**Radio-controlled bait boat with two hoppers**

**Who and why**
- Carp anglers who fish beyond casting range, often at night, from weedy or stony banks.
- One trip must carry two bait loads and two baited rigs, and drop each of the four on its own command.

**Performance**
- Payload: 4 kg of bait with the lead battery, 5 kg with a lithium pack of the same size that is at least 1 kg lighter. Up to 2.5 kg in either hopper.
- Speed: 50 m a minute, fully laden. It must turn on the spot.
- Radio reach: 350 m.
- Running time: 1.5 hours at a mean of 60 W, 12 V.

**Size and handling**
- Packed: at most 750 x 550 x 280 mm.
- Ready to float, without bait: at most 9 kg.
- Carried in one gloved hand. The handle must take a 450 N snatch.
- It can be set down on gravel even after the bait is dropped.
- Battery changed on the bank without tools.

**Safety and environment**
- Fresh water, rain, spray and weed. The electrics stay dry.
- A 12 mm test finger must not reach a turning propeller.
- Position and battery state must show in the dark.

**Must fit**
- Sealed lead battery, 12 V 9 Ah, 151 x 65 x 94 mm.
- Our stock 2.4 GHz six-channel handset and receiver, 36 x 22 x 12 mm.
- Charger plug 5.5 x 2.1 mm; sonar plug M8, three poles, IEC 61076-2-104. The charger must not fit the sonar's socket.

**Business**
- 6,000 a year.
- Works cost: 140 euros at most, without handset.
- We are a plastics moulder with a small assembly bench. Tools for our largest mouldings must open in one straight pull; small tools may have slides. Assembly is by hand, with ordinary tools.

# The design

**What the brief asks of the structure**

- Afloat: I estimate the boat at 7.8 kg with its lead battery. With 4 kg of bait it must displace 11.8 L. The lithium pack with 5 kg gives no more.
- Hopper: 2.5 kg is 25 N on one door.
- Handle: 450 N, or 225 N at each of two pivots. That is 3.9 times the laden weight of 116 N.

**1. Three keels, two tunnels**

A two-keel boat would fit the 550 mm width, but the battery would have to lie in one keel, 184 mm off centre, or on the bridge, 84 mm higher. A single flat hull would put the bait doors in its bottom, where they open onto gravel. I use three keels. The battery stands in the centre one, 32 mm above the ground. Each hopper empties through a tunnel roof at 113 mm. A door open at 80 degrees ends about 39 mm above the ground, so the boat can be set down. The rim measures 490 x 680 mm.

**2. Two propellers, no rudder**

One motor and a rudder need a servo and a sealed rudder shaft, and can't turn the boat on the spot. Two propellers 368 mm apart steer by their difference in speed.

- Drag at 0.83 m/s: ½ x 1,000 x 0.83² x 0.0265 m² x 0.4 ≈ 3.7 N, with an assumed coefficient of 0.4.
- Each 540-size brushed motor is rated 0.04 N m. With 30 mm pitch the ideal thrust is 2π x 0.04 / 0.03 = 8.4 N. If half is lost, the pair still gives 8.4 N.

Gearboxes would turn larger propellers more efficiently, but the thrust suffices without them, and they add cost. The motors drive directly.

**3. A shaft line that stays straight and dry**

- The shaft is stainless 316, 3.96 mm where it runs, in two sintered bronze bushes in a greased brass tube. A lip seal closes the dry end.
- The tube passes both walls of a hollow skeg and is bedded in poured epoxy.
- The motor mount, in glass-filled nylon, slips 14 mm over the tube, so one moulding aligns motor and shaft.
- A brass hexagon dog, pinned to the shaft, turns the propeller both ways. The lock nut only retains it. Thrust ahead goes from the dog through a PTFE washer and the aft bush to the tube.
- At the motor's 0.16 N m stall, the shaft sees about 19 MPa at its cross hole.

**4. Guarding against fingers and weed**

A removable cover forms the lower part of each outer keel round the propeller. Its 42 slots open about 3,400 mm², against 1,520 mm² of propeller disc, so the intake doesn't choke the propeller when part of it is blocked. They are 6 to 7 mm wide. A stainless grille closes the outlet with gaps of at most 9.8 mm.

**5. Dropping bait without a servo**

A servo needs a moving shaft through the wall near the waterline. A plain electromagnet draws current for the whole trip. Here a magnet on the door holds to the iron core of a coil potted into the hull, and a half-second pulse cancels its pull.

- Load at the latch: 25 N x 31 / 55 = 14 N.
- Holding force: estimated 38 to 57 N, falling to 17 N across 0.5 mm of dirt.
- The magnet lies 0.2 mm below its steel cup's rim, so it isn't struck.

The bait pushes the door open; a hand shuts it.

**6. Dropping the rigs**

A pin at each outer transom holds a loop of line in a 2 mm gap, with its point 2 mm deep in an eye beyond. The line therefore pulls across the pin, not along it. A solenoid lifts the pin 4 mm, flush with its sleeve, which strips the line off. The coil starts with 1.5 N; the spring takes 0.27 N and the pin's weight 0.03 N. With a friction of 0.3 both under the line and at the pin's supports, the remaining 1.2 N frees a line pulled with up to 1.2 / 0.6 = 2 N.

**7. Two large shells that come apart**

Thermoformed shells have cheap tools, but every boss, rib and throat must then be glued in. At 6,000 a year, the labour loses to injection moulding. Hull and deck are ABS, nominally 3 mm thick, and each draws in one straight pull. Holes across the pull are drilled in a jig.

I screw the shells together rather than glue them, because motors and board need service. The hull's flange lies inside the deck's skirt, with 28 screws from below, outside a sponge gasket. Bosses stop the squeeze at 1.5 mm. Each hopper joint has its own gasket and eight screws.

**8. Handle and battery hatch**

Upright, a fixed handle would stand about 325 mm high, so it folds. Folded, the boat is about 244 mm high. The handle is two ABS halves, 26 x 20 mm together. A central 450 N gives 450 x 246 / 4 = 27.7 N m on about 1,050 mm³, or 26 MPa, against a yield near 40 MPa. Two zinc brackets are bolted through to steel plates under the deck.

The lid lies between the pivots and, shifted a little aft as it rises, lifts out inside the folded handle. Two finger catches hold it. A hook-and-loop strap holds the battery; at 300 N it resists 300 / 2.6 ≈ 115 m/s², or 12 g.

**9. Electrics**

- The battery feeds a 15 A fuse, a keyed plug, the 20 A switch and then the control board. The switch cuts every drive.
- The board lies in a box forward, its underside at 133 mm, clear of bilge water.
- Motor and release leads run in the outer keels. The navigation lamps' leads have about 250 mm of slack, so the deck can be plugged in while held open.
- A socket on the spine takes a screw-on aerial, outside the shell, for reach.
- Six lamps mark the boat and four on the stern show battery state.
- The charger has a jack to port, the sonar an M8 socket to starboard; the two don't interchange.

**Making**

- Injection moulded: shells, lid, covers, doors, hinges, release housings, handle halves, keepers, bezels, caps and board box; also propellers and motor mounts in glass-filled nylon.
- Stamped stainless: grilles, backing plates, strap anchors.
- Turned: brass tubes, couplings and dogs; iron latch parts in stainless 430.
- Die cast: handle brackets.
- Others: propeller shafts, cut from rod, threaded and ground; coiled release springs; moulded silicone lead seals; soldered boards.
- Die-cut foam: hopper gaskets, lid seal, battery pads. The rim gasket is moulded in one loop.
- Bought: battery, motors, coils, magnets, bushes, seals, switch, sockets, receiver and fasteners.

**Assembly**

1. Build each drive, lower it into its keel, slide it aft and screw it down. Pour the epoxy.
2. Fit propellers, latches, doors and releases, then covers and grilles.
3. Fit board box, board and battery pads. Screw the strap anchors down over the open strap.
4. Lay the gaskets. Plug in the finished deck and screw it down.
5. Add lid seal and battery, draw the strap tight, then fit lid and handle.

For service, four screws free an intake cover. An 8 mm spanner then holds the dog while the propeller's nut comes off.

**Check against the brief**

- Packed size: met, 680 x 490 x 244 mm with the aerial unscrewed, against 750 x 550 x 280 mm.
- Mass: met on estimate, 7.8 kg against 9 kg.
- Payload: to be tested. The hull displaces an estimated 11.4 L up to the tunnel roofs, so fully laden it floats at about that height, with the doors awash and the bait wet. Each hopper holds about 2.8 L, so 2.5 kg needs bait that packs to 0.9 kg/L. The buyer must say which bait counts and whether it may get wet: looser bait needs larger hoppers, and bait that must stay dry needs larger keels.
- Four separate drops: each has its own coil and driver; to be tested.
- Speed, turning, reach: to be tested.
- Carried in one gloved hand: 86 mm of room under the upright grip; balance to be tested.
- Running time: missed with the lead battery. 108 Wh / 60 W is 1.8 hours, but a lead battery gives less than its rating at 5 A: at about 65% it lasts 1.2 hours. A lithium pack that delivers 5 A x 1.5 h = 7.5 Ah would meet the target, at a higher price; may the 1.5 hours be promised with lithium only? The model that follows still carries the lead battery, and its release waits for the buyer's answer.
- Handle, 450 N: the grip holds by calculation, and so do the brackets: 112 N x 7 mm / 48 mm³ ≈ 16 MPa in the base, against some 200 MPa for die-cast zinc. The grip's forked ends and the deck round the plates are to be tested.
- Set down on gravel: met, 39 mm under an open door.
- Test finger: met, widest gap 9.8 mm against 12 mm.
- Battery change without tools: met.
- Dry electrics: to be tested.
- Weed: slots of 2.2 times the disc's area; to be tested.
- Lamps: fitted; visibility to be tested.
- Battery, receiver and plugs: met. The battery, 65 x 151 mm, passes a 72 x 170 mm hatch; the receiver sits on the board box; both sockets are of the types named.
- Straight-pull large tools: met.
- Hand assembly: screws, glue and press fits need only ordinary tools; the hours for 6,000 a year are to be worked out.
- Cost: not costed. Parts, tools and labour must be added up against 140 euros before release. Direct drive, brushed motors, magnet latches and moulded-in bosses serve it.

Trade-offs I accept: an opened door drags in the water until a hand shuts it. The folded handle lies across one hopper and must be swung over to fill it.

Still open: dirt leaves the latch little margin, 17 N against 14 N, so magnet and coil must be made stronger. A line pulled harder than about 2 N may hang on until it slackens; the solenoid must start with more force, sized to the pull of a towed line.

design.py (build123d, millimetres) builds the pieces and their assembly, and ends with product, the parts list, where each made piece names the folder of its shop programs. Part 1 of 3:

FILE: design.py
"""Twin-hopper radio-controlled bait boat. x to starboard, y to the bow, z up; sided pieces are drawn for starboard."""

import math
from functools import cache

from build123d import *


SIDES = (-1, 1)  # port, starboard
WALL = 3  # hull, deck and lid
DRAFT = 1
PILOT, CLEAR, HEAD_ROOM = 2.3, 3.2, 6.2  # holes for 2.9 tapping screws
BOSS_D = 7

# Flange: plan of its outer edge, and sizes inward from that edge
STERN_EDGE = [(0, 0), (45, 1.5), (75, 4.5), (97, 10), (120, 15), (150, 13), (187, 8.5), (221, 5)]
SIDE_EDGE = [(243, 27), (245, 130), (245, 240), (243, 320), (239, 390), (232, 450), (220, 510), (198, 570), (166, 617), (125, 651), (70, 673), (0, 680)]  # bow
SKIRT_Z, SEAM_Z, FLANGE_Z, FLANGE_T = 128, 138, 142, 4
SKIRT_T, HULL_EDGE, SCREW_IN, FOOT_IN = 2.6, 3.6, 7, 13
SHELF_Z, SHELF_T = 134, 3.5  # the hull's flange, up inside the skirt
LIP_IN, LIP_T, LIP_Z = 14.2, 1.6, 137  # backs the rim gasket
CORD_W, CORD_H = 4, 5.5  # rim gasket, squeezed 1.5
STERN_SCREWS = (0.17, 0.305, 0.435, 0.565, 0.695, 0.83)  # along the stern edge
SIDE_SCREWS = (0.09, 0.185, 0.28, 0.375, 0.47, 0.565, 0.66, 0.755, 0.85, 0.95)  # along the side edge
RIM_BOSS_D, RIM_PILOT_Z, RIM_CLEAR = 6, 140.5, 3.8  # the wide holes take up the two shells' shrinkage

# Deck: y, foot x and z, shoulder crest x and z, valley x and z, crown z
DECK_Z = 213
DECK_ROWS = [(0, 231, 134, 172, 211, 106, 212, DECK_Z), (80, 233, 134, 172, 211, 106, 212, DECK_Z), (190, 235, 134, 170, 212, 106, 211, DECK_Z),
             (300, 233, 134, 165, 213, 106, 208, DECK_Z), (400, 228, 134, 157, 213, 106, 204, DECK_Z), (450, 221, 134, 150, 212, 105, 201, DECK_Z),
             (500, 211, 134, 142, 208, 102, 197, 209), (550, 195, 134, 132, 198, 97, 189, 200), (590, 173, 134, 121, 184, 91, 177, 189),
             (620, 152, 128, 109, 164, 85, 162, 176), (645, 132, 115, 96, 140, 78, 140, 158), (670, 118, 95, 88, 112, 72, 115, 131)]
DECK_SIDE = [(0, 0), (0.19, 0.45), (0.48, 0.92), (0.62, 1), (1, 1)]  # Bezier from foot to crest
STERN_LEAN, STERN_R, FOOT_R, SCOOP_R, PAD_EDGE_R = 8, 11, 3, 2.5, 1.5
RIB_X, RIB_W, RIB_TOP, RIB_Y = 45, 11, 203, 11.5
PANEL_W, PANEL_TOP, PANEL_Y, PANEL_ROOT_R = 54, 189, 11, 4
SCOOP_Y, SCOOP_Z = 38, 200
SCOOP = [(20, SCOOP_Z), (22.5, 202.5), (24.3, 208), (26, 211.5), (30, 215)]  # radius, z
SOCKET_X, SOCKET_Y, SOCKET_HOLES = 8.5, 36, (8.2, 10.2)  # charging jack 5.5 x 2.1 to port, M8 sonar socket to starboard
CAP_D, CAP_H = 14, 7.5
AERIAL_Y, VENT_Y, VENT_D, VENT_TOP = 76, 90, 12, 222
SWITCH_Y, SWITCH_Z, PLINTH_W, PLINTH_L = 114, 219, 24, 32
SWITCH_CUT = (13, 19.2)  # rocker switch 21 x 15

# Lamps: centre of the seat
LAMP_HOLE, LAMP_PAD_R = 8, 8
GAUGE_PITCH, GAUGE_Z = 11, 177
STERN_LAMP, SIDE_LAMP, BOW_LAMP = (176, 25, 173), (210.5, 408, 176), (133, 603.5, 180.5)

# Hoppers: z, inboard x, outboard x, aft y, forward y
HOPPER_ROWS = [(FLANGE_Z, 67, 139, 100, 414), (165, 56, 150, 94, 422), (185, 50, 158, 88, 428), (200, 47, 163, 85, 431), (207, 44.6, 166.5, 83.3, 432.7), (211.5, 41, 171, 82.1, 433.9), (214, 37, 176, 81.4, 434.6)]
HOPPER_Y, HOPPER_R, MOUTH_R = 256, 8, 10
LIP_ROWS = [(190, 47, 161.5, 84.6, 431.3), (216, 41.5, 172.5, 78.6, 437.3)]  # the funnel's back under its lip, where that is rounded
THROAT_X, THROAT_L, THROAT_Z, WAIST_Z = (80, 128), 286, 109, 129
HOPPER_GASKET_T, HOPPER_GASKET_W, COLLAR_Z, SPIGOT_D = 4, 5, 135.4, 5  # the spigots stop the squeeze at 1.4
LEDGE_SCREWS = [(x, HOPPER_Y + y) for x in (73.2, 134.8) for y in (-126, -42, 42, 126)]
LEDGE_CLEAR = 3.5

# Lid, hatch and battery compartment
LID_Y, LID_L, LID_Z, LID_GAP = 290, 200, 183, 0.6
HATCH_W, HATCH_L, HATCH_Y, HATCH_Z = 72, 170, LID_Y - 4, 202.5  # its aft end leaves 13 beside the battery for the boat's lead
SPRUE_Y, SPRUE_D = LID_Y + 86.5, 6.5  # drilled out of the coaming, inside the lid's seal
CRADLE_W, CRADLE_L, CRADLE_T, CRADLE_Z, CRADLE_FRAMES = 67, 158.4, 1.4, 105, (-42, 42)
STRAP_Y, STRAP_W, STRAP_T = LID_Y + 10, 20, 1.5  # holds the battery down
ANCHOR_X, ANCHOR_Z, ANCHOR_W, ANCHOR_T, ANCHOR_PITCH = 27.5, 27.5, 10, 1.52, 30
ANCHOR_SCREWS = [(s * ANCHOR_X, STRAP_Y + t * ANCHOR_PITCH / 2) for s in SIDES for t in SIDES]
POCKET_X, POCKET_L, POCKET_Z = (41.3, 47.6), 34, 173  # blind, for the lid's hooks and their keepers

# Handle
PIVOT_Y, PIVOT_SPAN, PIVOT_Z, HANDLE_DROOP = 285, 246, 234, 6
BRACKET_YS = [PIVOT_Y + s * PIVOT_SPAN / 2 for s in SIDES]
BRACKET_PITCH = 19

# Hull. Outer keel: y, inboard and outboard x at the top, the same at the bottom, bottom z, bilge radius
KEEL_X, KEEL_TOP = 184, 136
OUTER_KEEL = [(170, 140, 225, 147, 218, 1, 12), (300, 140, 224, 145, 216, 0, 12), (390, 140, 220, 146, 206, 5, 12), (450, 140, 213, 147, 193, 20, 12),
              (500, 138, 201, 146, 178, 48, 11), (540, 134, 182, 140, 166, 85, 9), (565, 130, 162, 134, 157, 120, 8)]  # bow
# Centre keel: corners of half its bottom (x, z, radius), and rows of y, x at the top, scale, rise
CENTRE_CORNERS = [(44, 28, 15), (17, 21, 14), (0, 2.5, 12)]
CENTRE_KEEL = [(70, 62, 1, 0), (180, 62, 1, -4), (290, 62, 1, -7), (400, 62, 0.98, -4), (480, 60, 0.9, 8), (550, 54, 0.78, 34), (600, 44, 0.65, 70), (635, 32, 0.52, 113)]  # bow
TRANSOM_Y, CENTRE_TRANSOM_Y, TRANSOM_RAKE, TRANSOM_YAW, TRANSOM_R = 40, 37, 7, 4.5, 8
ROOF_Z, BRIDGE_Y = 113, 32
BRIDGE_EDGE = [(172, 20), (176, 300), (186, 490), (178, 565), (150, 607), (112, 637), (62, 656), (0, 662)]
HAUNCH_Z, HAUNCH_X, HAUNCH_END = 101, (50, 128), 76
COVE_R, COVE_X, COVE_END = 14, 141.3, 104  # blend from the tunnel roof into the outer keel
SHAFT_Z, TUNNEL_R, BULKHEAD_Y = 40, 24.5, 151
SKEG_R, SKEG_Y, BEDDING_Z = 9.5, 95, 50  # carries the stern tube
COVER_SCREWS = [(KEEL_X + x, y) for x in (-32.5, 29.5) for y in (54, 143)]
FRAME_YS = (290, 360, 430)

# Drive, along y
TUBE_D, TUBE_Y, TUBE_L = 11.11, 71, 99
MOTOR_Y, MOUNT_FOOT_X, MOUNT_FOOT_Y, MOUNT_FOOT_T = 200, 23.5, 188, 4

# Doors
HINGE_X, HINGE_Z, DOOR_L, DOOR_SWING = 73, 105, 294, 80
HINGE_GAP, HINGE_SCREWS = 0.8, (10, 21)
LATCH_X, LATCH_D, LATCH_L, LATCH_LEAD_X = 128, 19.05, 17, 6.4

# Line release, across and up the transom from the keel's middle
RELEASE_U, RELEASE_W, EAR_U, EAR_V, FOOT_V = 3, 7.5, 9.5, 82, 75
RELEASE_SCREWS = [(-EAR_U, EAR_V), (EAR_U, EAR_V), (0, FOOT_V)]
RELEASE_LEAD_V, LEAD_HOLE, LEAD_D, LEAD_PITCH = 119, 10, 1.4, 3  # the coil's plug passes the hole

# Board box
BOX_Y, BOX_Z, BOX_EAR_X = 494, 124, 73
BOARD_W, BOARD_L, BOARD_T, BOARD_Z, BOX_H, BOX_T = 120, 86, 1.6, 9, 24, 2  # heights from the box's underside
BOARD_HOLES = [(x, y) for x in (-54, 54) for y in (-37, 37)]
POWER_ROW, SIGNAL_ROW = -32, 36
# Keyed sockets on the control board: x of the middle, y, pins, pitch
PLUGS = {"battery": (0, POWER_ROW, 2, 7.2), "port motor": (-30, POWER_ROW, 2, 3.96), "starboard motor": (30, POWER_ROW, 2, 3.96),
         "port release": (-41, SIGNAL_ROW, 2, 2.5), "port latch": (-32, SIGNAL_ROW, 2, 2.5), "gauge": (-19.8, SIGNAL_ROW, 5, 2.5), "lamps": (0, SIGNAL_ROW, 8, 2.5),
         "receiver": (19, SIGNAL_ROW, 3, 2.5), "starboard latch": (32, SIGNAL_ROW, 2, 2.5), "starboard release": (41, SIGNAL_ROW, 2, 2.5)}
GAUGE_W, GAUGE_H, GAUGE_DROP, GAUGE_BACK, GAUGE_PLUG_Y = 44, 24, 5, 6, -11  # lamp board
LED_LEGS, LED_SEAT = 2.54, WALL + 1

# Socket board: it hangs under the spine, its parts downward; u runs to the bow and v to starboard
BRANCH_AT, BRANCH_L, BRANCH_W = (24, 100, 201), 50, 30
BRANCH_HOLES = [(s * 21, 0) for s in SIDES]
BRANCH_SCREWS = [(BRANCH_AT[0] + v, BRANCH_AT[1] + u) for u, v in BRANCH_HOLES]
BRANCH_PLUGS = {"feed": (9, 8, 3, 3.96), "charger": (-11, -8, 2, 2.5), "sonar": (-11, 8, 3, 2.5)}  # u and v of the middle, pins, pitch

# Intake cover and grille
COVER_GAP, NOZZLE_R, NOZZLE_T = 0.15, 28.5, 4.5
GRILLE_Y, GRILLE_RAKE, GRILLE_T, GRILLE_R, GRILLE_FRAME, GRILLE_BAR, GRILLE_PITCH = 34, 11, 0.91, 28, 4.4, 3, 12.3
GRILLE_ARCH, GRILLE_FOOT, GRILLE_HOLE = 40.7, 0.6, 1.8
GRILLE_SCREWS = [(0, GRILLE_ARCH + 26), (-26, GRILLE_ARCH), (26, GRILLE_ARCH), (-24.6, 3.2), (24.6, 3.2)]
SLOT_Y, SLOT_PITCH, SLOT_W, SLOT_H, SLOT_ZS, SLOT_COUNT = 99, 10, 7, 10, (19, 31.5), 7

# Drive parts
SHAFT_D, SHAFT_Y, SHAFT_L, SHAFT_THREAD = 3.96, 47, 139, 9.5
EDGE = 0.3  # chamfer on turned pieces
BUSH_D, BUSH_SEAT, BUSH_L, SEAL_L, TUBE_BORE = 8, 7.97, 8, 3, 6
COUPLING_D, COUPLING_L, COUPLING_Y, COUPLING_DEEP, COUPLING_BORES, SET_SCREWS = 11, 19, 176, 10, (4, 3.2), (4.5, 15)
MOTOR_D, MOTOR_L, MOTOR_SHAFT, MOTOR_BOSS, MOTOR_SCREW, MOTOR_TAB = 35.8, 50, 3.175, 13, 12.5, 11.8  # 540 can
MOUNT_L, MOUNT_FLANGE = 44, 3.5  # the M3 x 6 screws stop 0.5 short of the 3 that the motor allows
PROP_PITCH, HUB_D, HUB_L, HUB_BORE, HUB_SOCKET, BLADES = 30, 12, 10, 4.1, 3, 3
BLADE_ROWS = [(3, 8, 2.4), (8, 13, 2.1), (13, 18, 1.8), (17, 17, 1.5), (20, 12.5, 1.2), (22, 5, 1)]  # radius, chord, thickness
WASHER_T, END_PLAY = 0.8, 0.1
DOG_FLATS, DOG_L, DOG_BORE, DOG_END_D, DOG_PIN_Z = 7.938, 9, 4, 7.6, 5.5  # hexagon bar; 6 of it stay free for an 8 mm spanner
CROSS_PIN_D, CROSS_PIN_L = 1.5, 8  # ISO 8752
WASHER_Y = TUBE_Y - END_PLAY - WASHER_T
DOG_Y = WASHER_Y - DOG_L
HUB_Y = DOG_Y + HUB_SOCKET - HUB_L

# Door parts
DOOR_TOP, DOOR_T, DOOR_W, DOOR_RIB, HEEL_T = 3.4, 2.5, 60, 11, 3.2
DOWEL_D, DOWEL_L, DOWEL_IN = 3, 20, 14
POT_BORE, CORE_D, CORE_L, CUP_BORE, CUP_L, MAGNET_D, MAGNET_H = 17, 7.938, 15, 12.2, 4, 12, 1.5  # magnet of grade N42H
MAGNET_SINK, SKIN_T = 0.2, 0.15  # the magnet lies under a skin of epoxy; only the steel rims strike
HINGE_W, HINGE_EAR, HINGE_FOOT = 10, 3.6, 3

# Release parts, up the transom
SLEEVE_V, SLEEVE_R, CASE_V, CASE_TOP, CASE_W, CASE_T, PLATE_W, EAR_T = 86, 5.5, 104, 128, 21, 1.9, 26, 2.2
ANVIL_V, ANVIL_FOOT, ANVIL_R, ANVIL_RAMP = 84, 79.5, 4, 30
PIN_D, PIN_TIP_D, PIN_TIP_L, PIN_POINT, PIN_L, PIN_GROOVE, PIN_LIFT = 4, 2.5, 6, 0.7, 35, 8, 4
PIN_V, EYE_D = SLEEVE_V - PIN_LIFT, PIN_TIP_D + 0.25  # lifted, the point is flush with the sleeve, which strips the line off it
CLIP_D, CLIP_T, SPRING_D, SPRING_WIRE, SPRING_FREE = 3.2, 0.6, 5, 0.3, 20.5  # DIN 6799 3.2
LEAD_SEAL_D, LEAD_SEAL_L, LEAD_FLANGE_D, LEAD_FLANGE_T = 11.2, 5.5, 13, 1
COIL_V = CASE_V + 2
SPRING_V = PIN_V + PIN_GROOVE + CLIP_T

# Handle parts
GRIP_W, GRIP_H, GRIP_R, GRIP_T, GRIP_CORNER, GRIP_REACH, GRIP_BEND = 26, 10, 8, 2.8, (72, 114), 81, 36
FORK_GAP, TONGUE_R, TONGUE_T, PIVOT_D, PIVOT_L, GRIP_SEAT = 5.6, 7.5, 5, 4, 20, 3.5
BRACKET_W, BRACKET_L, BRACKET_T, BACKING_T = 18, 28, 4, 1.52

# Lid and battery
LID_FOOT_Z, CATCH_L, CATCH_T, CATCH_ROOT_Z, THUMB_RIBS = LID_Z + 0.5, 62, 2, 208, (187, 210, 6)
HOOK_X, HOOK_BARB, HOOK_T, HOOK_PITCH, HOOK_Z, HOOK_TIP_Z = (43.2, 45.2), 1.4, 2.2, 6.4, 179.4, 174.5
KEEPER_L, KEEPER_H, KEEPER_T, KEEPER_SPAN = 32, 9.7, 2.2, 24
LID_SEAL_W, LID_SEAL_L, LID_SEAL_T, LID_SEAL_BAND, LID_SEAL_R, LID_SQUEEZE, BEAD_T = 81, 191, 4, 5, 8.5, 1.45, 1.5  # it pushes with 60 N
LID_RIB_XS, LID_RIB_T, LID_RIB_L, LID_RIB_Z = (-34, -12, 12, 34), 1.8, 158, 190  # they reach down into the hatch
CROSS_RIB_YS, CROSS_RIB_Z = (-36, 0, 36), 195
BATTERY, BATTERY_Z = (65, 151, 94), 32  # 12 V 9 Ah
PAD_W, PAD_H, PAD_T, PAD_Z = 32, 14, 4, 92  # squeezed 0.4, with 7 N each

# Sonar socket: M8, A-coded, IEC 61076-2-104
SONAR_MATE, SONAR_CORE, SONAR_DEEP, SONAR_THREAD, SONAR_TAIL, SONAR_CUP = 8, 5.4, 7, 10, 12, 3
SONAR_FLANGE, SONAR_FACE, SONAR_NUT, SONAR_NUT_T, SONAR_PANEL = 13, 3, 12, 2.5, 2
SONAR_SPOTS = [(1.7 * math.cos(math.radians(a)), 1.7 * math.sin(math.radians(a))) for a in (30, 150, 270)]


def tan(angle):
    return math.tan(math.radians(angle))


def level(z):
    return Plane.XY.offset(z)


def post(x, y, z0, z1, d, draft=DRAFT):
    """A round boss or core pin, d across at z0, that narrows toward z1."""
    way = Plane((x, y, z0), z_dir=(0, 0, z1 - z0))
    high = abs(z1 - z0)
    return Solid.make_cone(d / 2, d / 2 - high * tan(draft), high, way) if draft else Solid.make_cylinder(d / 2, high, way)


def rod(start, way, d, length):
    return Solid.make_cylinder(d / 2, length, Plane(start, z_dir=way))


def slab(x, y, wide, long, z0, z1, r=0, draft=DRAFT):
    """A pad, rib or pocket, wide x long at z0, that narrows toward z1."""
    with BuildPart() as pad:
        with BuildSketch(Plane((x, y, z0), x_dir=(1, 0, 0), z_dir=(0, 0, z1 - z0))):
            RectangleRounded(wide, long, r) if r else Rectangle(wide, long)
        extrude(amount=abs(z1 - z0), taper=draft)
    return pad.part


def flip(point, s):
    """A starboard point or direction as it lies on side s."""
    return Vector(s * point.X, point.Y, point.Z)


def both_sides(*shapes):
    return [copy for shape in shapes for copy in (shape, shape.mirror(Plane.YZ))]


def faired(rows, at):
    """The row at this station, on curves through the given rows that never overshoot them."""
    rates = [[(v - u) / (b[0] - a[0]) for u, v in zip(a, b)] for a, b in zip(rows, rows[1:])]
    slopes = [rates[0], *([2 * p * q / (p + q) if p * q > 0 else 0 for p, q in zip(a, b)] for a, b in zip(rates, rates[1:])), rates[-1]]
    k = min(max(sum(row[0] <= at for row in rows) - 1, 0), len(rows) - 2)
    h = rows[k + 1][0] - rows[k][0]
    t = (at - rows[k][0]) / h
    return [(1 + 2 * t) * (1 - t) ** 2 * a + t * (1 - t) ** 2 * h * p + t * t * (3 - 2 * t) * b + t * t * (t - 1) * h * q
            for a, b, p, q in zip(rows[k], rows[k + 1], slopes[k], slopes[k + 1])]


def steps(first, last, count):
    return [first + (last - first) * k / count for k in range(count + 1)]


def mirrored(points):
    return [(-p[0], *p[1:]) for p in points]


# ---------------------------------------------------------------- flange

@cache
def rim_edges():
    """Stern, starboard corner and starboard side of the flange's edge, anticlockwise."""
    stern = Edge.make_spline([Vector(p) for p in mirrored(STERN_EDGE[:0:-1]) + STERN_EDGE])
    side = Edge.make_spline([Vector(p) for p in SIDE_EDGE], tangents=[Vector(0.02, 1), Vector(-1, 0)])
    corner = Edge.make_spline([stern @ 1, side @ 0], tangents=[stern % 1 * 38, side % 0 * 38], parameters=[0, 1], scale=False)
    return stern, corner, side


def inward(edge, t, inset):
    return edge @ t + Vector(0, 0, 1).cross(edge % t) * inset


def rim_curve(edge, inset, z, count):
    points = [inward(edge, t, inset) + Vector(0, 0, z) for t in steps(0, 1, count)]
    ends = [(edge % t) * (a - b).length for t, a, b in ((0, *points[:2]), (1, *points[-2:]))]
    return Edge.make_spline(points, tangents=ends, parameters=list(range(count + 1)), scale=False)


@cache
def rim(inset, z):
    stern, corner, side = (rim_curve(edge, inset, z, count) for edge, count in zip(rim_edges(), (20, 4, 20)))
    return Wire([stern, corner, side, side.mirror(Plane.YZ), corner.mirror(Plane.YZ)])


def rim_plate(*levels):
    """A plate with the flange's outline, through (inset, z) pairs."""
    return Solid.make_loft([rim(*pair) for pair in levels], ruled=True)


def flange_screws():
    stern, corner, side = rim_edges()
    starboard = [inward(corner, 0.9, SCREW_IN), *(inward(side, t, SCREW_IN) for t in SIDE_SCREWS)]
    places = [(p.X, p.Y) for p in starboard]
    return places + mirrored(places) + [(p.X, p.Y) for p in (inward(stern, t, SCREW_IN) for t in STERN_SCREWS)]


# ---------------------------------------------------------------- deck

def deck_profile(y):
    """Points of the starboard half at y: 9 up the side, 3 more to the valley, 5 more to the crown."""
    _, foot_x, foot_z, crest_x, crest_z, valley_x, valley_z, crown = faired(DECK_ROWS, y)
    side = [[sum(math.comb(4, k) * t ** k * (1 - t) ** (4 - k) * p[i] for k, p in enumerate(DECK_SIDE)) for i in (0, 1)] for t in steps(0, 1, 8)]
    points = [(foot_x + (crest_x - foot_x) * u, foot_z + (crest_z - foot_z) * v) for u, v in side]
    points += [(crest_x + (valley_x - crest_x) * t, crest_z + (valley_z - crest_z) * t * t) for t in steps(0, 1, 3)[1:]]
    points += [(valley_x * t, crown + (valley_z - crown) * t ** 3) for t in steps(1, 0, 5)[1:]]
    return [Vector(x, y, z) for x, z in points]


def deck_section(y, inset):
    half, ahead = deck_profile(y), deck_profile(y + 1)
    line = [2 * half[0] - half[1], *half, Vector(-half[-2].X, y, half[-2].Z)]
    points = []
    for before, p, after, moved in zip(line, half, line[2:], ahead):
        down = Vector(0, 1, 0).cross((p - before).normalized() + (after - p).normalized()).normalized()
        down *= -1 if down.Z > 0 else 1
        points.append(p + down * inset * math.hypot(1, down.dot(moved - p)))
    port = lambda run: [flip(p, -1) for p in run[::-1]]
    shoulder, crown = points[:12], points[11:] + port(points[11:-1])
    runs = [Edge.make_spline(run, parameters=list(range(len(run)))) for run in (shoulder, crown, port(shoulder))]
    return Wire([*runs, Edge.make_line(runs[2] @ 1, shoulder[0])])


def stern_waste(inset):
    """All that lies aft of the deck's waved, leaning stern face."""
    def outline(z):
        shift = inset + (z - FLANGE_Z) * tan(STERN_LEAN)
        wave = [inward(rim_edges()[0], t, FOOT_IN) + Vector(0, shift, z) for t in steps(0, 1, 16)]
        past = wave[-1] + (wave[-1] - wave[-2]) * 0.9
        points = [Vector(-past.X, past.Y, z), *wave, past]
        return Wire([Edge.make_spline(points), *Wire.make_polygon([points[-1], (past.X, -30, z), (-past.X, -30, z), points[0]], close=False).edges()])
    return Solid.make_loft([outline(120), outline(230)], ruled=True)


@cache
def deck_dome(inset):
    body = Solid.make_loft([deck_section(y, inset) for y in steps(0, DECK_ROWS[-1][0], 34)])
    body = body.cut(stern_waste(inset)).solid()
    stern = min(body.faces(), key=lambda face: face.center().Y)
    return body.fillet(STERN_R - inset, [edge for edge in stern.edges() if edge.bounding_box().max.Z > FLANGE_Z + 10])


def hopper_wall(k, way, grown):
    """Rows of z and place of one wall of the funnel, set off square to itself."""
    rows = []
    for z in steps(FLANGE_Z - 6, HOPPER_ROWS[-1][0], 60):
        here, above = (faired(HOPPER_ROWS, z + dz)[k] for dz in (0, 0.01))
        slope = math.atan(abs(above - here) / 0.01)
        rows.append((z - grown * math.sin(slope), here + way * grown * math.cos(slope)))
    return rows


def mouth(z, x0, x1, y0, y1, r):
    with BuildSketch(level(z)) as outline:
        with Locations(((x0 + x1) / 2, (y0 + y1) / 2)):
            RectangleRounded(x1 - x0, y1 - y0, r)
    return outline.sketch.wire()


@cache
def hopper(grown):
    """The starboard funnel, or the same grown by a wall."""
    walls = [hopper_wall(k, way, grown) for k, way in enumerate((-1, 1, -1, 1), 1)]
    foot, top = FLANGE_Z - grown * FLANGE_T / WALL, HOPPER_ROWS[-1][0] - grown
    heights = [foot + (top - foot) * math.sin(t) / math.sin(1.25) for t in steps(0, 1.25, 24)]
    return Solid.make_loft([mouth(z, *(faired(wall, z)[1] for wall in walls), HOPPER_R + grown) for z in heights])


def scoop(grown):
    with BuildPart() as bowl:
        with BuildSketch(Plane.XZ.offset(-SCOOP_Y)):
            with BuildLine():
                side = Spline([(r + grown * 1.1, z - grown * (0.3 if k else 1)) for k, (r, z) in enumerate(SCOOP)])
                Polyline(side @ 1, ((side @ 1).X, 225), (0, 225), (0, SCOOP_Z - grown), side @ 0)
            make_face()
        revolve(axis=Axis((0, SCOOP_Y, 0), (0, 0, 1)))
    return bowl.part


def lamp_seat(place, way):
    """Plane of a lamp pad's face: z along the light, leaning back by the draft."""
    return Plane(place, x_dir=(-way[1], way[0], 0), z_dir=(way[0], way[1], tan(2 * DRAFT)))


def lamp_pad(place, way, inset, deep, drop, flare):
    """A round-topped pod that runs back and down into the deck."""
    r = LAMP_PAD_R - inset * 0.8
    with BuildPart() as pad:
        with BuildSketch(lamp_seat(place, way).offset(-inset)):
            with BuildLine():
                top = CenterArc((0, 0), r, flare, 180 - 2 * flare)
                spread = (top @ 0).X + drop * tan(flare)
                Polyline(top @ 1, (-spread, -drop), (spread, -drop), top @ 0)
            make_face()
        extrude(amount=-deep)
        if not inset:
            fillet(pad.faces().sort_by(Axis(place, lamp_seat(place, way).z_dir))[-1].edges().sort_by(Axis.Z)[1:], PAD_EDGE_R)
    return pad.part


LAMP_PADS = [(STERN_LAMP, (-0.12, -1), 12, 27, 22), (SIDE_LAMP, (1, 0), 16, 20, 8), (BOW_LAMP, (0, 1), 34, 17, 8)]
GAUGE_SEAT = lamp_seat((0, PANEL_Y + (GAUGE_Z - FLANGE_Z) * tan(2 * DRAFT), GAUGE_Z), (0, -1))
GAUGE_XS = [GAUGE_PITCH * (k - 1.5) for k in range(4)]


def stern_block(x, wide, y, top, r, inset, draft):
    """A rib or the gauge panel on the stern face."""
    block = slab(x, y + 15, wide - 2 * inset, 30 - 2 * inset, FLANGE_Z - 2 - inset, top - inset, draft=draft)
    return block.fillet(max(r - inset, 0.5), [e for e in block.edges() if e.center().Z > FLANGE_Z + 1 and e.center().Y < y + 20])


def spine_pads(inset):
    """The switch's plinth and the vent."""
    pads = [slab(0, SWITCH_Y, PLINTH_W - 1.6 * inset, PLINTH_L - 1.6 * inset, DECK_Z - 5, SWITCH_Z - inset * 2 / WALL, 3 - 0.7 * inset),
            post(0, VENT_Y, DECK_Z - 5, VENT_TOP - inset, VENT_D - 1.6 * inset)]
    return pads if inset else [pad.fillet(PAD_EDGE_R, pad.faces().sort_by(Axis.Z)[-1].edges()) for pad in pads]


def mouth_edges(body):
    """Where the hoppers break through the top of the deck."""
    _, x0, x1, y0, y1 = HOPPER_ROWS[-1]
    return [edge for edge in body.edges() if all(x0 - 5 < abs(p.X) < x1 + 5 and y0 - 5 < p.Y < y1 + 10 and p.Z > 195 for p in (edge @ t for t in (0, 0.5, 1)))]


@cache
def lipped_dome(inset):
    """The dome with the hoppers' rounded lips. Inside they are rounded all round too, so that they keep their wall."""
    funnel = Solid.make_loft([mouth(*row, HOPPER_R + inset) for row in LIP_ROWS], ruled=True) if inset else hopper(0)
    with BuildPart() as dome:
        add(deck_dome(inset))
        add(both_sides(funnel), mode=Mode.SUBTRACT)
        fillet(mouth_edges(dome), MOUTH_R - inset)
    return dome.part


@cache
def deck_skin(inset):
    """The outside of the deck, or with inset = WALL the room under it."""
    with BuildPart() as skin:
        add(lipped_dome(inset))
        split(bisect_by=level(FLANGE_Z - 2 - inset), keep=Keep.TOP)
        add(scoop(inset), mode=Mode.SUBTRACT)
        panel = stern_block(0, PANEL_W, PANEL_Y, PANEL_TOP, 4.5, inset, 2 * DRAFT)
        ribs = [stern_block(s * RIB_X, RIB_W, RIB_Y + 1, RIB_TOP, 2, inset, DRAFT) for s in SIDES]
        if inset:
            add([rim_plate((SKIRT_T - 0.2, SKIRT_Z - 1), (SKIRT_T + 0.1, SEAM_Z)), panel, *ribs])
            add(both_sides(hopper(inset)), mode=Mode.SUBTRACT)
        else:
            fillet([edge for edge in skin.edges() if edge.geom_type == GeomType.BSPLINE and (edge @ 0.5 - Vector(0, SCOOP_Y, SCOOP_Z)).length < 32], SCOOP_R)
            flange = rim_plate((0, SKIRT_Z), (0.4, FLANGE_Z))
            add(flange.fillet(2.2, flange.faces().sort_by(Axis.Z)[-1].edges()))
            add(panel)
            fillet([edge for edge in skin.edges(Select.NEW) if (edge @ 0.5).Z > FLANGE_Z + 1], PANEL_ROOT_R)
            fillet(skin.faces().filter_by(Plane.XY).group_by(Axis.Z)[1].sort_by(Axis.Y)[-1].inner_wires()[0].edges(), FOOT_R)
            add(ribs)
        add([*both_sides(*(lamp_pad(place, way, inset, *size) for place, way, *size in LAMP_PADS)), *spine_pads(inset)])
        rebate = slab(0, LID_Y, 130, LID_L + 2 * inset, LID_Z - inset, 230, draft=-DRAFT)  # the lid lies in it, over a coaming
        coaming = slab(0, LID_Y, 82 - 1.7 * inset, LID_L - 6 - 1.7 * inset, LID_Z - 5, HATCH_Z - inset, 8 - inset)
        add(rebate - coaming, mode=Mode.SUBTRACT)
    return skin.part


def throat(z0, z1, grown=0.0, draft=DRAFT):
    return slab(sum(THROAT_X) / 2, HOPPER_Y, THROAT_X[1] - THROAT_X[0] + 2 * grown, THROAT_L + 2 * grown, z0, z1, 4 + grown, draft)


def lamp_seats():
    """Seats of the six navigation lamps, then of the four battery lamps."""
    single = [lamp_seat((s * place[0], *place[1:]), (s * way[0], way[1])) for place, way, *_ in LAMP_PADS for s in SIDES]
    return single + [GAUGE_SEAT.shift_origin(GAUGE_SEAT.from_local_coords((x, 0, 0))) for x in GAUGE_XS]


def deck_drilling():
    """Holes drilled after moulding: place, direction, diameter, depth."""
    return [*((seat.origin, -seat.z_dir, LAMP_HOLE, WALL + 0.5) for seat in lamp_seats()),
            (Vector(0, SPRUE_Y, HATCH_Z), Vector(0, 0, -1), SPRUE_D, WALL + 1)]


def deck_holes():
    """Cored holes in the level faces: x, y, z within the wall, diameter."""
    return [*((s * SOCKET_X, SOCKET_Y, SCOOP_Z - 1.5, d) for s, d in zip(SIDES, SOCKET_HOLES)), (0, AERIAL_Y, DECK_Z - 1.5, 6.3), (0, VENT_Y, VENT_TOP - 1.5, 2),
            *((0, y + s * BRACKET_PITCH / 2, DECK_Z - 1.5, 3.4) for y in BRACKET_YS for s in SIDES),
            *((s * x, y, SEAM_Z + 2, LEDGE_CLEAR) for x, y in LEDGE_SCREWS for s in SIDES)]


@cache
def deck_moulding():
    with BuildPart() as deck:
        add(deck_skin(0))
        add(deck_skin(WALL), mode=Mode.SUBTRACT)
        add([*(post(x, y, SHELF_Z, SEAM_Z + 1, RIM_BOSS_D, -DRAFT) for x, y in flange_screws()),  # these stop the rim gasket's squeeze
             *(slab(s * 41.5, LID_Y + y, 3.5, 2, LID_Z - 1, HATCH_Z, draft=0.5) for s in SIDES for y in (-60, 60)),  # these centre the lid
             *(post(x, y, BRANCH_AT[2], DECK_Z - 2, BOSS_D - 1, -0.5) for x, y in BRANCH_SCREWS),  # these carry the socket board
             *both_sides(slab(POCKET_X[1], LID_Y, 18, POCKET_L + 5, LID_Z - 2, POCKET_Z - 2.5) - hopper(WALL / 2))])  # walls of the pockets
        with BuildSketch(GAUGE_SEAT.offset(0.5 - WALL)):  # two ribs back the lamp board
            with GridLocations(2 * GAUGE_PITCH, 0, 2, 1):
                Polygon((-0.6, -14), (0.6, -14), (1, 10), (-1, 10), align=None)
        extrude(amount=WALL - 0.5 - GAUGE_BACK)
        add([*(post(x, y, z + 2.6, z - 2.6, d + 0.1) for x, y, z, d in deck_holes()),
             *both_sides(throat(SEAM_Z - 0.5, FLANGE_Z + 0.5, draft=-DRAFT)),
             slab(0, HATCH_Y, HATCH_W, HATCH_L, HATCH_Z - WALL - 1, HATCH_Z + 1, 5, -DRAFT),
             *both_sides(slab(sum(POCKET_X) / 2, LID_Y, POCKET_X[1] - POCKET_X[0], POCKET_L, LID_Z, POCKET_Z, draft=0.5)),
             slab(0, SWITCH_Y, *SWITCH_CUT, SWITCH_Z - 3, SWITCH_Z + 1, draft=0),
             *(post(x, y, BRANCH_AT[2] - 0.1, DECK_Z - WALL, PILOT + 0.1, 0.5) for x, y in BRANCH_SCREWS),
             *(post(x, y, SHELF_Z - 0.1, RIM_PILOT_Z, PILOT + 0.1, 0.5) for x, y in flange_screws())], mode=Mode.SUBTRACT)
    return deck.part


def drilled(blank, holes):
    with BuildPart() as piece:
        add(blank)
        add([rod(at - way, way, d, depth + 1) for at, way, d, depth in holes], mode=Mode.SUBTRACT)
    return piece.part


def make_deck():
    return drilled(deck_moulding(), deck_drilling())


# ---------------------------------------------------------------- hull

def transom(x, y, rake, yaw):
    """A raked plane through (x, y, 0); its z points aft and its y up."""
    turn = Rot(0, 0, -yaw) * Rot(90 + rake, 0, 0)
    return Plane(Pos(x, y, 0) * turn)


KEEL_TRANSOM = transom(KEEL_X, TRANSOM_Y, TRANSOM_RAKE, TRANSOM_YAW)
CENTRE_TRANSOM = transom(0, CENTRE_TRANSOM_Y, TRANSOM_RAKE, 0)


def outer_corners(y):
    _, in_top, out_top, in_low, out_low, z, r = faired(OUTER_KEEL, max(y, OUTER_KEEL[0][0]))
    return [(out_top, KEEL_TOP, 0), (out_low, z, r), (in_low, z, r), (in_top, KEEL_TOP, 0)]


def centre_corners(y):
    _, top, size, rise = faired(CENTRE_KEEL, max(y, CENTRE_KEEL[0][0]))
    half = [(top, KEEL_TOP, 0), *((x * size, z * size + rise, r * size) for x, z, r in CENTRE_CORNERS)]
    return half + mirrored(half[-2::-1])


def keel_section(corners_at, y, inset):
    """A keel's section with rounded corners; with an inset, that of its room, square to the skin."""
    corners = corners_at(y)
    here, ahead = ([Vector(x, z) for x, z, _ in row] for row in (corners, corners_at(y + 0.5)))
    sides = []
    for a, b, a2, b2 in zip(here, here[1:], ahead, ahead[1:]):
        along = (b - a).normalized()
        normal = Vector(along.Y, -along.X)
        sides.append((a + normal * inset * math.hypot(1, normal.dot(a2 + b2 - a - b)), along))
    lid = (Vector(0, KEEL_TOP + inset), Vector(1, 0))
    points = [p + u * ((q - p).cross(v).Z / u.cross(v).Z) for (p, u), (q, v) in zip([lid, *sides], [*sides, lid])]
    with BuildSketch(Plane.XZ.offset(-y)) as section:
        Polygon(*points, align=None)
        for point, (_, _, r), (_, u), (_, v) in zip(points[1:], corners[1:], sides, sides[1:]):
            fillet(section.vertices().sort_by_distance(point)[0], r + math.copysign(inset * 0.8, u.cross(v).Z))
    return section.sketch.face()


def keel(corners_at, rows, stern, inset):
    """A parallel run with a raked, rounded transom, and a lofted bow."""
    start, end = rows[0][0], rows[-1][0] - inset
    sections = [keel_section(corners_at, y, inset) for y in steps(start, end, 20)]
    run = Solid.extrude(sections[0], (0, -start, 0)).split(stern.offset(-inset), keep=Keep.BOTTOM)
    aft = min(run.faces(), key=lambda face: face.center().Y)
    run = run.fillet(TRANSOM_R - inset, [edge for edge in aft.edges() if edge.center().Z < KEEL_TOP - 1])
    return run.fuse(Solid.make_loft([section.outer_wire() for section in sections]))


@cache
def outer_keel(inset):
    return keel(outer_corners, OUTER_KEEL, KEEL_TRANSOM, inset)


def bridge(inset):
    """The tunnel roofs and the flared bow between the keels."""
    def outline(z):
        shrink = inset * 1.15 + (KEEL_TOP - z) * 0.5
        edge = Edge.make_spline([Vector(x, y, z) for x, y in BRIDGE_EDGE + mirrored(BRIDGE_EDGE[-2::-1])])
        points = [inward(edge, t, shrink) for t in steps(0, 1, 36)]
        return Wire([Edge.make_spline(points, parameters=list(range(37))), Edge.make_line(points[-1], points[0])])

    def haunch(y, z):
        near, far = HAUNCH_X
        return Wire.make_polygon([(x, y, h + inset) for x, h in ((-far, ROOF_Z + 1), (-near, z), (near, z), (far, ROOF_Z + 1), (far, ROOF_Z + 5), (-far, ROOF_Z + 5))])

    def cove():
        """It runs out into the corner aft of the door."""
        r, top, side, sink = COVE_R + inset, ROOF_Z + inset + 6, COVE_X + inset + 9, COVE_R * 0.35
        with BuildSketch(Plane.XZ.offset(2 - BRIDGE_Y)) as section:
            with BuildLine():
                arc = CenterArc((COVE_X - COVE_R, ROOF_Z - COVE_R + 0.2), r, 10, 80)
                Polyline(arc @ 1, ((arc @ 1).X, top), (side, top), (side, (arc @ 0).Y - 30), arc @ 0)
            make_face()
        return Solid.extrude(section.sketch.face(), (sink, COVE_END - BRIDGE_Y, sink))
    with BuildPart() as body:
        add(Solid.make_loft([outline(ROOF_Z + inset), outline(KEEL_TOP + inset)], ruled=True))
        add([Solid.make_loft([haunch(BRIDGE_Y - 2, HAUNCH_Z), haunch(HAUNCH_END, ROOF_Z + 0.5)], ruled=True), *both_sides(cove())])
        split(bisect_by=Plane((0, BRIDGE_Y + inset, KEEL_TOP), z_dir=(0, 1, tan(3))), keep=Keep.TOP)
    return body.part


def bulkhead(shift=0.0):
    """The wall ahead of the propeller; z points forward."""
    return Plane((KEEL_X, BULKHEAD_Y + shift, SHAFT_Z), x_dir=(1, 0, 0), z_dir=(0, 1, tan(2)))


def skeg(inset):
    """Hangs from the tunnel over the shaft."""
    with BuildPart() as fin:
        extrude(arch(SKEG_R - inset, 0, -TUNNEL_R - 8, 0.5, Plane((0, SKEG_Y - 5, SHAFT_Z), (1, 0, 0), (0, 1, 0)), -DRAFT), BULKHEAD_Y - SKEG_Y + 15)
        split(bisect_by=Plane((0, SKEG_Y + inset, SHAFT_Z), z_dir=(0, 1, tan(DRAFT))), keep=Keep.TOP)
        if inset:
            split(bisect_by=Plane((0, BULKHEAD_Y - 0.5, SHAFT_Z), z_dir=(0, 1, -tan(DRAFT))), keep=Keep.BOTTOM)
    return fin.part


def propeller_bay(grown):
    """The notch for the intake cover, and the half tunnel over the propeller."""
    r, z = TUNNEL_R + grown, SHAFT_Z + grown
    with BuildPart() as bay:
        with BuildSketch(Plane.XZ):
            with Locations((KEEL_X, SHAFT_Z)):
                Circle(r)
            Polygon((KEEL_X - 48, -5), (KEEL_X + 48, -5), (KEEL_X + 48, z), (KEEL_X - 48, z), align=None)
        extrude(amount=-BULKHEAD_Y - 20)
        split(bisect_by=bulkhead(grown), keep=Keep.BOTTOM)
        add(Pos(KEEL_X, 0) * skeg(grown), mode=Mode.SUBTRACT)
    return bay.part


@cache
def hull_skin(inset):
    """The outside of the hull, or with inset = WALL the room in it."""
    with BuildPart() as skin:
        add(bridge(inset))
        add([keel(centre_corners, CENTRE_KEEL, CENTRE_TRANSOM, inset), *both_sides(outer_keel(inset) - propeller_bay(inset))])
        if not inset:
            split(bisect_by=level(SHELF_Z - 1), keep=Keep.BOTTOM)
            add(rim_plate((HULL_EDGE + 0.1, SHELF_Z - SHELF_T), (HULL_EDGE, SHELF_Z)))
    return skin.part


def on_transom(u, v, w=0.0):
    return KEEL_TRANSOM.from_local_coords((RELEASE_U + u, v, w))


def hinge_screws():
    return [(HINGE_X, HOPPER_Y + s * (DOOR_L / 2 + HINGE_GAP + y)) for s in SIDES for y in HINGE_SCREWS]


def hull_drilling():
    """Holes drilled after moulding: place, direction, diameter, depth."""
    ahead = -KEEL_TRANSOM.z_dir
    holes = [(Vector(KEEL_X, SKEG_Y, SHAFT_Z), Vector(0, 1, 0), 11.2, BULKHEAD_Y + WALL + 1 - SKEG_Y), (on_transom(0, RELEASE_LEAD_V), ahead, LEAD_HOLE, WALL + 1),
             *((on_transom(u, v), ahead, 1.7, 8.3) for u, v in RELEASE_SCREWS)]
    return [(flip(at, s), flip(way, s), d, depth) for s in SIDES for at, way, d, depth in holes]


def cradle():
    """Two bulkheads and two notched frames make the battery's compartment in the centre keel"""
    half = CRADLE_W / 2
    with BuildPart() as ribs:
        add([slab(0, LID_Y + y, 120, CRADLE_T, CRADLE_Z, -2, draft=-0.5) for y in CRADLE_FRAMES])
        with BuildSketch(Plane.XZ.offset(-LID_Y)):
            notch = [(half, BATTERY_Z), (half + 0.7, CRADLE_Z - 9), (half + 6, CRADLE_Z + 1)]
            Polygon(*notch, *mirrored(notch[::-1]), align=None)
        extrude(amount=CRADLE_L / 2, both=True, mode=Mode.SUBTRACT)
        add([slab(0, LID_Y + s * (CRADLE_L + CRADLE_T) / 2, 120, CRADLE_T, CRADLE_Z, -2, draft=-0.5) for s in SIDES])
    return ribs.solids()


def hull_fittings():
    """Ribs and bosses that stand in the room. Inside"""
    floor, foot_z = ROOF_Z + 1, SHAFT_Z - MOUNT_FOOT_T / 2
    sided = [*(slab(KEEL_X - 4, y, 92, 1.4, faired(OUTER_KEEL, y)[5] + 18, -2, draft=-0.5) for y in FRAME_YS),
             *(post(x, y, ROOF_Z + 9.5, floor, BOSS_D - 0.4, -DRAFT) for x, y in hinge_screws()),
             *(post(x, y, SHAFT_Z + 10, SHAFT_Z + 1, BOSS_D + 0.6, -DRAFT) for x, y in COVER_SCREWS),
             *(post(KEEL_X + s * MOUNT_FOOT_X, MOUNT_FOOT_Y, foot_z, 1, BOSS_D - 1, -0.5) for s in SIDES),
             *(slab(KEEL_X + s * (MOUNT_FOOT_X + 9), MOUNT_FOOT_Y, 15, 1.4, foot_z - 4, 1, draft=-0.5) for s in SIDES),
             *(slab(p.X, p.Y, 4.8, 10, p.Z + 3.5, SHAFT_Z + 15, draft=-DRAFT) for p in (on_transom(u, v, -5) for u, v in RELEASE_SCREWS)),
             *(post(BOARD_W / 2, BOX_Y + s * 30, BOX_Z, floor, 4.4, -DRAFT) for s in SIDES),
             post(BOX_EAR_X, BOX_Y, BOX_Z, floor, BOSS_D - 0.4, -DRAFT), *(slab(96, y, 72, 1.6, ROOF_Z + 9, floor, draft=-DRAFT) for y in (440, 550))]
    return [*both_sides(*sided), *cradle(), *(post(x, y, ANCHOR_Z, 10, BOSS_D, -DRAFT) for x, y in ANCHOR_SCREWS)]


@cache
def hull_moulding():
    foot_z, latch_top = SHAFT_Z - MOUNT_FOOT_T / 2, THROAT_Z + LATCH_L
    with BuildPart() as room:
        add(hull_skin(WALL))
        add(hull_fittings(), mode=Mode.SUBTRACT)
    with BuildPart() as collar:  # hopper throat, with the latch pot's pocket in its side
        add([throat(ROOF_Z + 1, COLLAR_Z, WALL + 0.3, 0.7), throat(ROOF_Z + 1, THROAT_Z, WALL + 0.3)])
        add([post(LATCH_X, HOPPER_Y, ROOF_Z + 1, z, LATCH_D + 5.4) for z in (WAIST_Z, THROAT_Z)])
        add([boss for x, y in LEDGE_SCREWS for boss in (post(x, y, COLLAR_Z, ROOF_Z + 2, BOSS_D + 1.2, -0.5), post(x, y, COLLAR_Z, SEAM_Z, SPIGOT_D))])
    with BuildPart() as bore:
        add([throat(WAIST_Z, THROAT_Z - 1, draft=-0.7), throat(WAIST_Z, SEAM_Z, draft=-0.7)])
        add(post(LATCH_X, HOPPER_Y, WAIST_Z, THROAT_Z - 2, LATCH_D + 4.6, 0.7), mode=Mode.SUBTRACT)
        add([post(LATCH_X, HOPPER_Y, latch_top, THROAT_Z - 1, LATCH_D + 0.1, -0.5), post(LATCH_X + LATCH_LEAD_X, HOPPER_Y, latch_top - 1, WAIST_Z + 1, 4, 0)])
    with BuildPart() as hull:
        add(hull_skin(0))
        add(room.part, mode=Mode.SUBTRACT)
        lip = [rim_plate((LIP_IN + k * LIP_T, SHELF_Z - 1 - k), (LIP_IN + k * LIP_T + 0.1 * (1 - 2 * k), LIP_Z + k)) for k in (0, 1)]
        add([*both_sides(collar.part), lip[0] - lip[1], post(0, LID_Y, 0, 3.6, 7, -15)])  # the last is the sprue's pad
        pilots = [*(post(x, y, SEAM_Z + 0.1, ROOF_Z + 5, PILOT + 0.1, 0.5) for x, y in LEDGE_SCREWS),
                  *(post(x, y, ROOF_Z - 0.1, ROOF_Z + 7.5, PILOT + 0.1, 0.5) for x, y in hinge_screws()),
                  *(post(x, y, SHAFT_Z - 0.1, SHAFT_Z + 8, PILOT + 0.1, 0.5) for x, y in COVER_SCREWS),
                  *(post(KEEL_X + s * MOUNT_FOOT_X, MOUNT_FOOT_Y, foot_z + 0.1, foot_z - 14, PILOT + 0.1, 0.5) for s in SIDES),
                  post(BOX_EAR_X, BOX_Y, BOX_Z + 0.1, BOX_Z - 8, PILOT + 0.1, 0.5)]
        add([*both_sides(bore.part, *pilots), *(post(x, y, ANCHOR_Z + 0.1, ANCHOR_Z - 8.5, PILOT + 0.1, 0.5) for x, y in ANCHOR_SCREWS),
             *(post(x, y, SHELF_Z + 0.1, SHELF_Z - SHELF_T - 0.1, RIM_CLEAR + 0.1, 0.5) for x, y in flange_screws())], mode=Mode.SUBTRACT)
    return hull.part


def make_hull():
    return drilled(hull_moulding(), hull_drilling())


def make_rim_gasket():
    """Closed-cell sponge round the hull's lip; it pushes about 0.3 N a mm, 25 N a screw"""
    outer = LIP_IN - CORD_W
    with BuildPart() as ring:
        add(rim_plate((outer, 0), (outer, CORD_H)))
        add(rim_plate((outer + CORD_W, -1), (outer + CORD_W, CORD_H + 1)), mode=Mode.SUBTRACT)
    return ring.part


def make_hopper_gasket():
    """Closed-cell sponge between throat and funnel; about 30 N a screw"""
    wide, long = THROAT_X[1] - THROAT_X[0] + 0.4, THROAT_L + 0.4
    eyes = [(x - sum(THROAT_X) / 2, y - HOPPER_Y) for x, y in LEDGE_SCREWS]
    with BuildPart() as gasket:
        with BuildSketch():
            RectangleRounded(wide + 2 * HOPPER_GASKET_W, long + 2 * HOPPER_GASKET_W, 8)
            with Locations(*eyes):
                Circle(SPIGOT_D / 2 + HOPPER_GASKET_T + 0.2)
                Circle(SPIGOT_D / 2, mode=Mode.SUBTRACT)
            RectangleRounded(wide, long, 4, mode=Mode.SUBTRACT)
        extrude(amount=HOPPER_GASKET_T)
    return gasket.part


def make_tube_bedding():
    """Epoxy, poured into the skeg once the stern tube lies in both its walls: it bonds and seals 52 of the tube"""
    with BuildPart() as resin:
        add(skeg(WALL))
        split(bisect_by=level(BEDDING_Z), keep=Keep.BOTTOM)
        add(rod((0, TUBE_Y, SHAFT_Z), (0, 1, 0), TUBE_D, TUBE_L), mode=Mode.SUBTRACT)
    return resin.part


# ---------------------------------------------------------------- intake covers and grilles

GRILLE_SEAT = transom(KEEL_X + 0.4, GRILLE_Y, GRILLE_RAKE, TRANSOM_YAW)


def arch(r, centre, foot, corner, plane=Plane.XY, lean=0):
    with BuildSketch(plane) as outline:
        low = r - (centre - foot) * tan(lean)
        with BuildLine():
            ThreePointArc((r, centre), (0, centre + r), (-r, centre))
            FilletPolyline((-r, centre), (-low, foot), (low, foot), (r, centre), radius=corner)
        make_face()
    return outline.sketch


def nozzle_bore():
    with BuildPart() as bore:
        extrude(arch(NOZZLE_R - NOZZLE_T, SHAFT_Z, NOZZLE_T + 0.3, 2.5, Plane((KEEL_X, 46, 0), (1, 0, 0), (0, -1, 0)), 0.7), 35, taper=-0.5)
    return bore.part


def intake_slots(side):
    """The two rows of slots in one side of the starboard cover."""
    with BuildPart() as slots:
        with BuildSketch(Plane((KEEL_X + side * 29, SLOT_Y, 0), (0, side, 0), (side, 0, 0))):
            with Locations(*[(0, z) for z in SLOT_ZS]), GridLocations(SLOT_PITCH, 0, SLOT_COUNT, 1):
                RectangleRounded(SLOT_W, SLOT_H, 1)
        extrude(amount=12, taper=-DRAFT)
    return slots.solids()


def cover_wells():
    return [post(x, y, SHAFT_Z - WALL, -1, HEAD_ROOM - 0.2, -0.5) for x, y in COVER_SCREWS]

@cache
def cover_moulding():
    top = SHAFT_Z - COVER_GAP
    with BuildPart() as nozzle:
        extrude(arch(NOZZLE_R, SHAFT_Z, 0, 3, Plane((KEEL_X, 50, 0), (1, 0, 0), (0, -1, 0)), 0.7), 40)
        split(bisect_by=GRILLE_SEAT, keep=Keep.BOTTOM)
        add(slab(KEEL_X, 40, 90, 90, top, 90, draft=0).split(KEEL_TRANSOM.offset(COVER_GAP), keep=Keep.BOTTOM), mode=Mode.SUBTRACT)
    with BuildPart() as room:
        add(outer_keel(WALL))
        add([slab(x + math.copysign(6, x - KEEL_X), y, 21.2, 9.2, SHAFT_Z + 1, 0, 4, -0.6) for x, y in COVER_SCREWS], mode=Mode.SUBTRACT)  # screw bosses
    with BuildPart() as cover:
        add(outer_keel(0))
        split(bisect_by=bulkhead(-2 * COVER_GAP), keep=Keep.BOTTOM)
        split(bisect_by=level(top), keep=Keep.BOTTOM)
        add([post(x, y, top - 1, SHAFT_Z, 7.6, 0) for x, y in COVER_SCREWS])
        add(nozzle.part)
        add([room.part, nozzle_bore()], mode=Mode.SUBTRACT)
        add([*intake_slots(-1), *intake_slots(1), *cover_wells(), *(post(x, y, SHAFT_Z - WALL - 1, SHAFT_Z + 1, CLEAR, 0) for x, y in COVER_SCREWS)], mode=Mode.SUBTRACT)
        with BuildSketch(level(6)):  # slots in the sole
            with Locations((KEEL_X, SLOT_Y)), GridLocations(21, SLOT_PITCH, 2, SLOT_COUNT):
                RectangleRounded(18, SLOT_W - 1, 1)
        extrude(amount=-7, taper=-DRAFT, mode=Mode.SUBTRACT)
    return cover.part


def cover_drilling():
    return [(GRILLE_SEAT.from_local_coords(place), -GRILLE_SEAT.z_dir, 1.3, 5) for place in GRILLE_SCREWS]


@cache
def make_starboard_cover():
    return drilled(cover_moulding(), cover_drilling())


def make_port_cover():
    return mirror(make_starboard_cover(), Plane.YZ)


def make_grille():
    with BuildPart() as grille:
        with BuildSketch() as windows:
            add(arch(GRILLE_R - GRILLE_FRAME, GRILLE_ARCH, GRILLE_FOOT + GRILLE_FRAME + 0.6, 1.5, lean=0.7))
            with GridLocations(GRILLE_PITCH, 0, 3, 1):
                Rectangle(GRILLE_BAR, 200, mode=Mode.SUBTRACT)
            fillet([v for v in windows.vertices() if abs(v.X) < GRILLE_PITCH + GRILLE_BAR], 0.8)
            openings = windows.sketch
            add(arch(GRILLE_R, GRILLE_ARCH, GRILLE_FOOT, 3, lean=0.7), mode=Mode.REPLACE)
            add(openings, mode=Mode.SUBTRACT)
            with Locations(*GRILLE_SCREWS):
                Circle(GRILLE_HOLE / 2, mode=Mode.SUBTRACT)
        extrude(amount=GRILLE_T)
    return grille.part


# ---------------------------------------------------------------- drive, along z

def turned(*profile):
    """A solid of revolution about z from (radius, z) corners."""
    with BuildPart() as piece:
        with BuildSketch(Plane.XZ):
            Polygon(*profile, align=None)
        revolve(axis=Axis.Z)
    return piece.part


def cross_hole(z, across):
    """For the drive dog's pin: place, direction, diameter, depth."""
    return [(Vector(0, across / 2, z), Vector(0, -1, 0), CROSS_PIN_D, across + 1)]


def shaft_drilling():
    return cross_hole(DOG_Y + DOG_PIN_Z - SHAFT_Y, SHAFT_D)


def make_shaft():
    """M4 at z = 0."""
    with BuildPart() as shaft:
        add(turned((0, 0), (1.5, 0), (2, 0.5), (2, SHAFT_THREAD), (SHAFT_D / 2, SHAFT_THREAD), (SHAFT_D / 2, SHAFT_L - 0.5), (1.5, SHAFT_L), (0, SHAFT_L)))
    return drilled(shaft.part, shaft_drilling())


def make_drive_dog():
    """Pinned to the shaft. The end at z = 0 enters the propeller's hub and turns it both ways; the other bears on the thrust washer."""
    r, bore = DOG_END_D / 2, DOG_BORE / 2
    with BuildPart() as dog:
        with BuildSketch():
            RegularPolygon(DOG_FLATS / 2, 6, major_radius=False)
        extrude(amount=DOG_L)
        add(turned((bore + EDGE, 0), (r, 0), (r + 1, 1), (r + 1, DOG_L - 1), (r, DOG_L), (bore + EDGE, DOG_L), (bore, DOG_L - EDGE), (bore, EDGE)), mode=Mode.INTERSECT)
    return drilled(dog.part, cross_hole(DOG_PIN_Z, DOG_FLATS))


def make_stern_tube():
    """Bush at z = 0; bush and seal at the far end. The room between them holds the grease."""
    with BuildPart() as tube:
        Cylinder(TUBE_D / 2, TUBE_L, align=(Align.CENTER, Align.CENTER, Align.MIN))
        Hole(TUBE_BORE / 2)
        add([rod((0, 0, 0), (0, 0, 1), BUSH_SEAT, BUSH_L), rod((0, 0, TUBE_L), (0, 0, -1), BUSH_SEAT, BUSH_L + SEAL_L)], mode=Mode.SUBTRACT)
        ends = tube.edges().filter_by(GeomType.CIRCLE).group_by(Axis.Z)
        chamfer(ends[0] + ends[-1], EDGE)
    return tube.part


def make_coupling():
    """The propeller shaft enters at z = 0, the motor's at the far end."""
    with BuildPart() as coupling:
        Cylinder(COUPLING_D / 2, COUPLING_L, align=(Align.CENTER, Align.CENTER, Align.MIN))
        Hole(COUPLING_BORES[1] / 2)
        add(rod((0, 0, 0), (0, 0, 1), COUPLING_BORES[0], COUPLING_DEEP), mode=Mode.SUBTRACT)
        ends = coupling.edges().filter_by(GeomType.CIRCLE).group_by(Axis.Z)
        chamfer(ends[0] + ends[-1], EDGE)
        add([rod((0, 0, z), (1, 0, 0), 3, COUPLING_D) for z in SET_SCREWS], mode=Mode.SUBTRACT)  # M3
    return coupling.part


def mount_drilling():
    """Screw holes in the feet, and key holes over the coupling's set screws."""
    down = Vector(-1, 0, 0)
    return [*((Vector(MOUNT_FOOT_T / 2, s * MOUNT_FOOT_X, MOTOR_Y - MOUNT_FOOT_Y), down, CLEAR, MOUNT_FOOT_T + 1) for s in SIDES),
            *((Vector(9.2, 0, MOTOR_Y - COUPLING_Y - z), down, 3.5, 4.5) for z in SET_SCREWS)]


def mount_moulding():
    """The face of a 540 motor seats on z = 0; the far end slips over the stern tube, so that mount and motor draw off it."""
    socket = MOTOR_Y - TUBE_Y - TUBE_L
    with BuildPart() as mount:
        add([post(0, 0, 0, MOUNT_FLANGE, MOTOR_D + 1), post(0, 0, 0, MOUNT_L, 18.4, 0.6)])
        add(slab(0, 0, MOUNT_FOOT_T + 2 * (MOTOR_Y - MOUNT_FOOT_Y) * tan(0.5), 2 * MOUNT_FOOT_X + 11, 0, 18, draft=0.5))
        for angle in (45, 135):
            with BuildPart(mode=Mode.PRIVATE) as web:
                add(slab(0, 0, 2, MOTOR_D, 1, 24, draft=0.5).rotate(Axis.Z, angle))
                Cone(MOTOR_D / 2 + 1, 6, 26, align=(Align.CENTER, Align.CENTER, Align.MIN), mode=Mode.INTERSECT)
            add(web.part)
        add(turned((0, 0), (MOTOR_BOSS / 2 + 0.5, 0), (MOTOR_BOSS / 2 + 0.08, 0.5), (6.3, socket - 3), (3, socket - 3), (3, socket),
                   (TUBE_D / 2 + 0.06, socket), (TUBE_D / 2 + 0.18, MOUNT_L - 0.5), (TUBE_D / 2 + 0.6, MOUNT_L), (0, MOUNT_L)), mode=Mode.SUBTRACT)
        with Locations(*[(s * MOTOR_SCREW, 0) for s in SIDES]):
            Cylinder(1.7, 2 * MOUNT_FLANGE + 1, mode=Mode.SUBTRACT)
    return mount.part


def make_motor_mount():
    return drilled(mount_moulding(), mount_drilling())


def blade_line(r, across):
    """A point on the blade's mean surface; across is measured along the chord."""
    angle = min(math.atan(PROP_PITCH / (2 * math.pi * r)), math.radians(42))
    return Vector(r, across * math.cos(angle), HUB_L / 2 + across * math.sin(angle))


def make_right_propeller():
    wires = []
    for r, chord, thick in BLADE_ROWS:
        lead, middle, trail, land = blade_line(r, chord / 2), blade_line(r, 0), blade_line(r, -chord / 2), Vector(0, 0, 0.4)
        back, face = (Edge.make_spline([lead + land * s, middle + Vector(0, 0, s * thick * share), trail + land * s]) for s, share in ((1, 0.55), (-1, 0.45)))
        wires.append(Wire([back, Edge.make_line(trail + land, trail - land), face, Edge.make_line(lead - land, lead + land)]))
    with BuildPart() as propeller:
        add(post(0, 0, 0, HUB_L, HUB_D, 0.5))
        with PolarLocations(0, BLADES):
            add(Solid.make_loft(wires))
        Hole(HUB_BORE / 2)
        with BuildSketch(level(HUB_L - HUB_SOCKET)):  # takes the drive dog
            RegularPolygon(DOG_FLATS / 2 + 0.08, 6, major_radius=False)
        extrude(amount=HUB_SOCKET, taper=-0.5, mode=Mode.SUBTRACT)
    return propeller.part


def make_left_propeller():
    return mirror(make_right_propeller(), Plane.XZ)


# ---------------------------------------------------------------- doors, about their hinge

def door_pin_holes():
    return [rod((0, s * (DOOR_L / 2 - DOWEL_IN), 0), (0, s, 0), DOWEL_D + 0.1, 50) for s in SIDES]
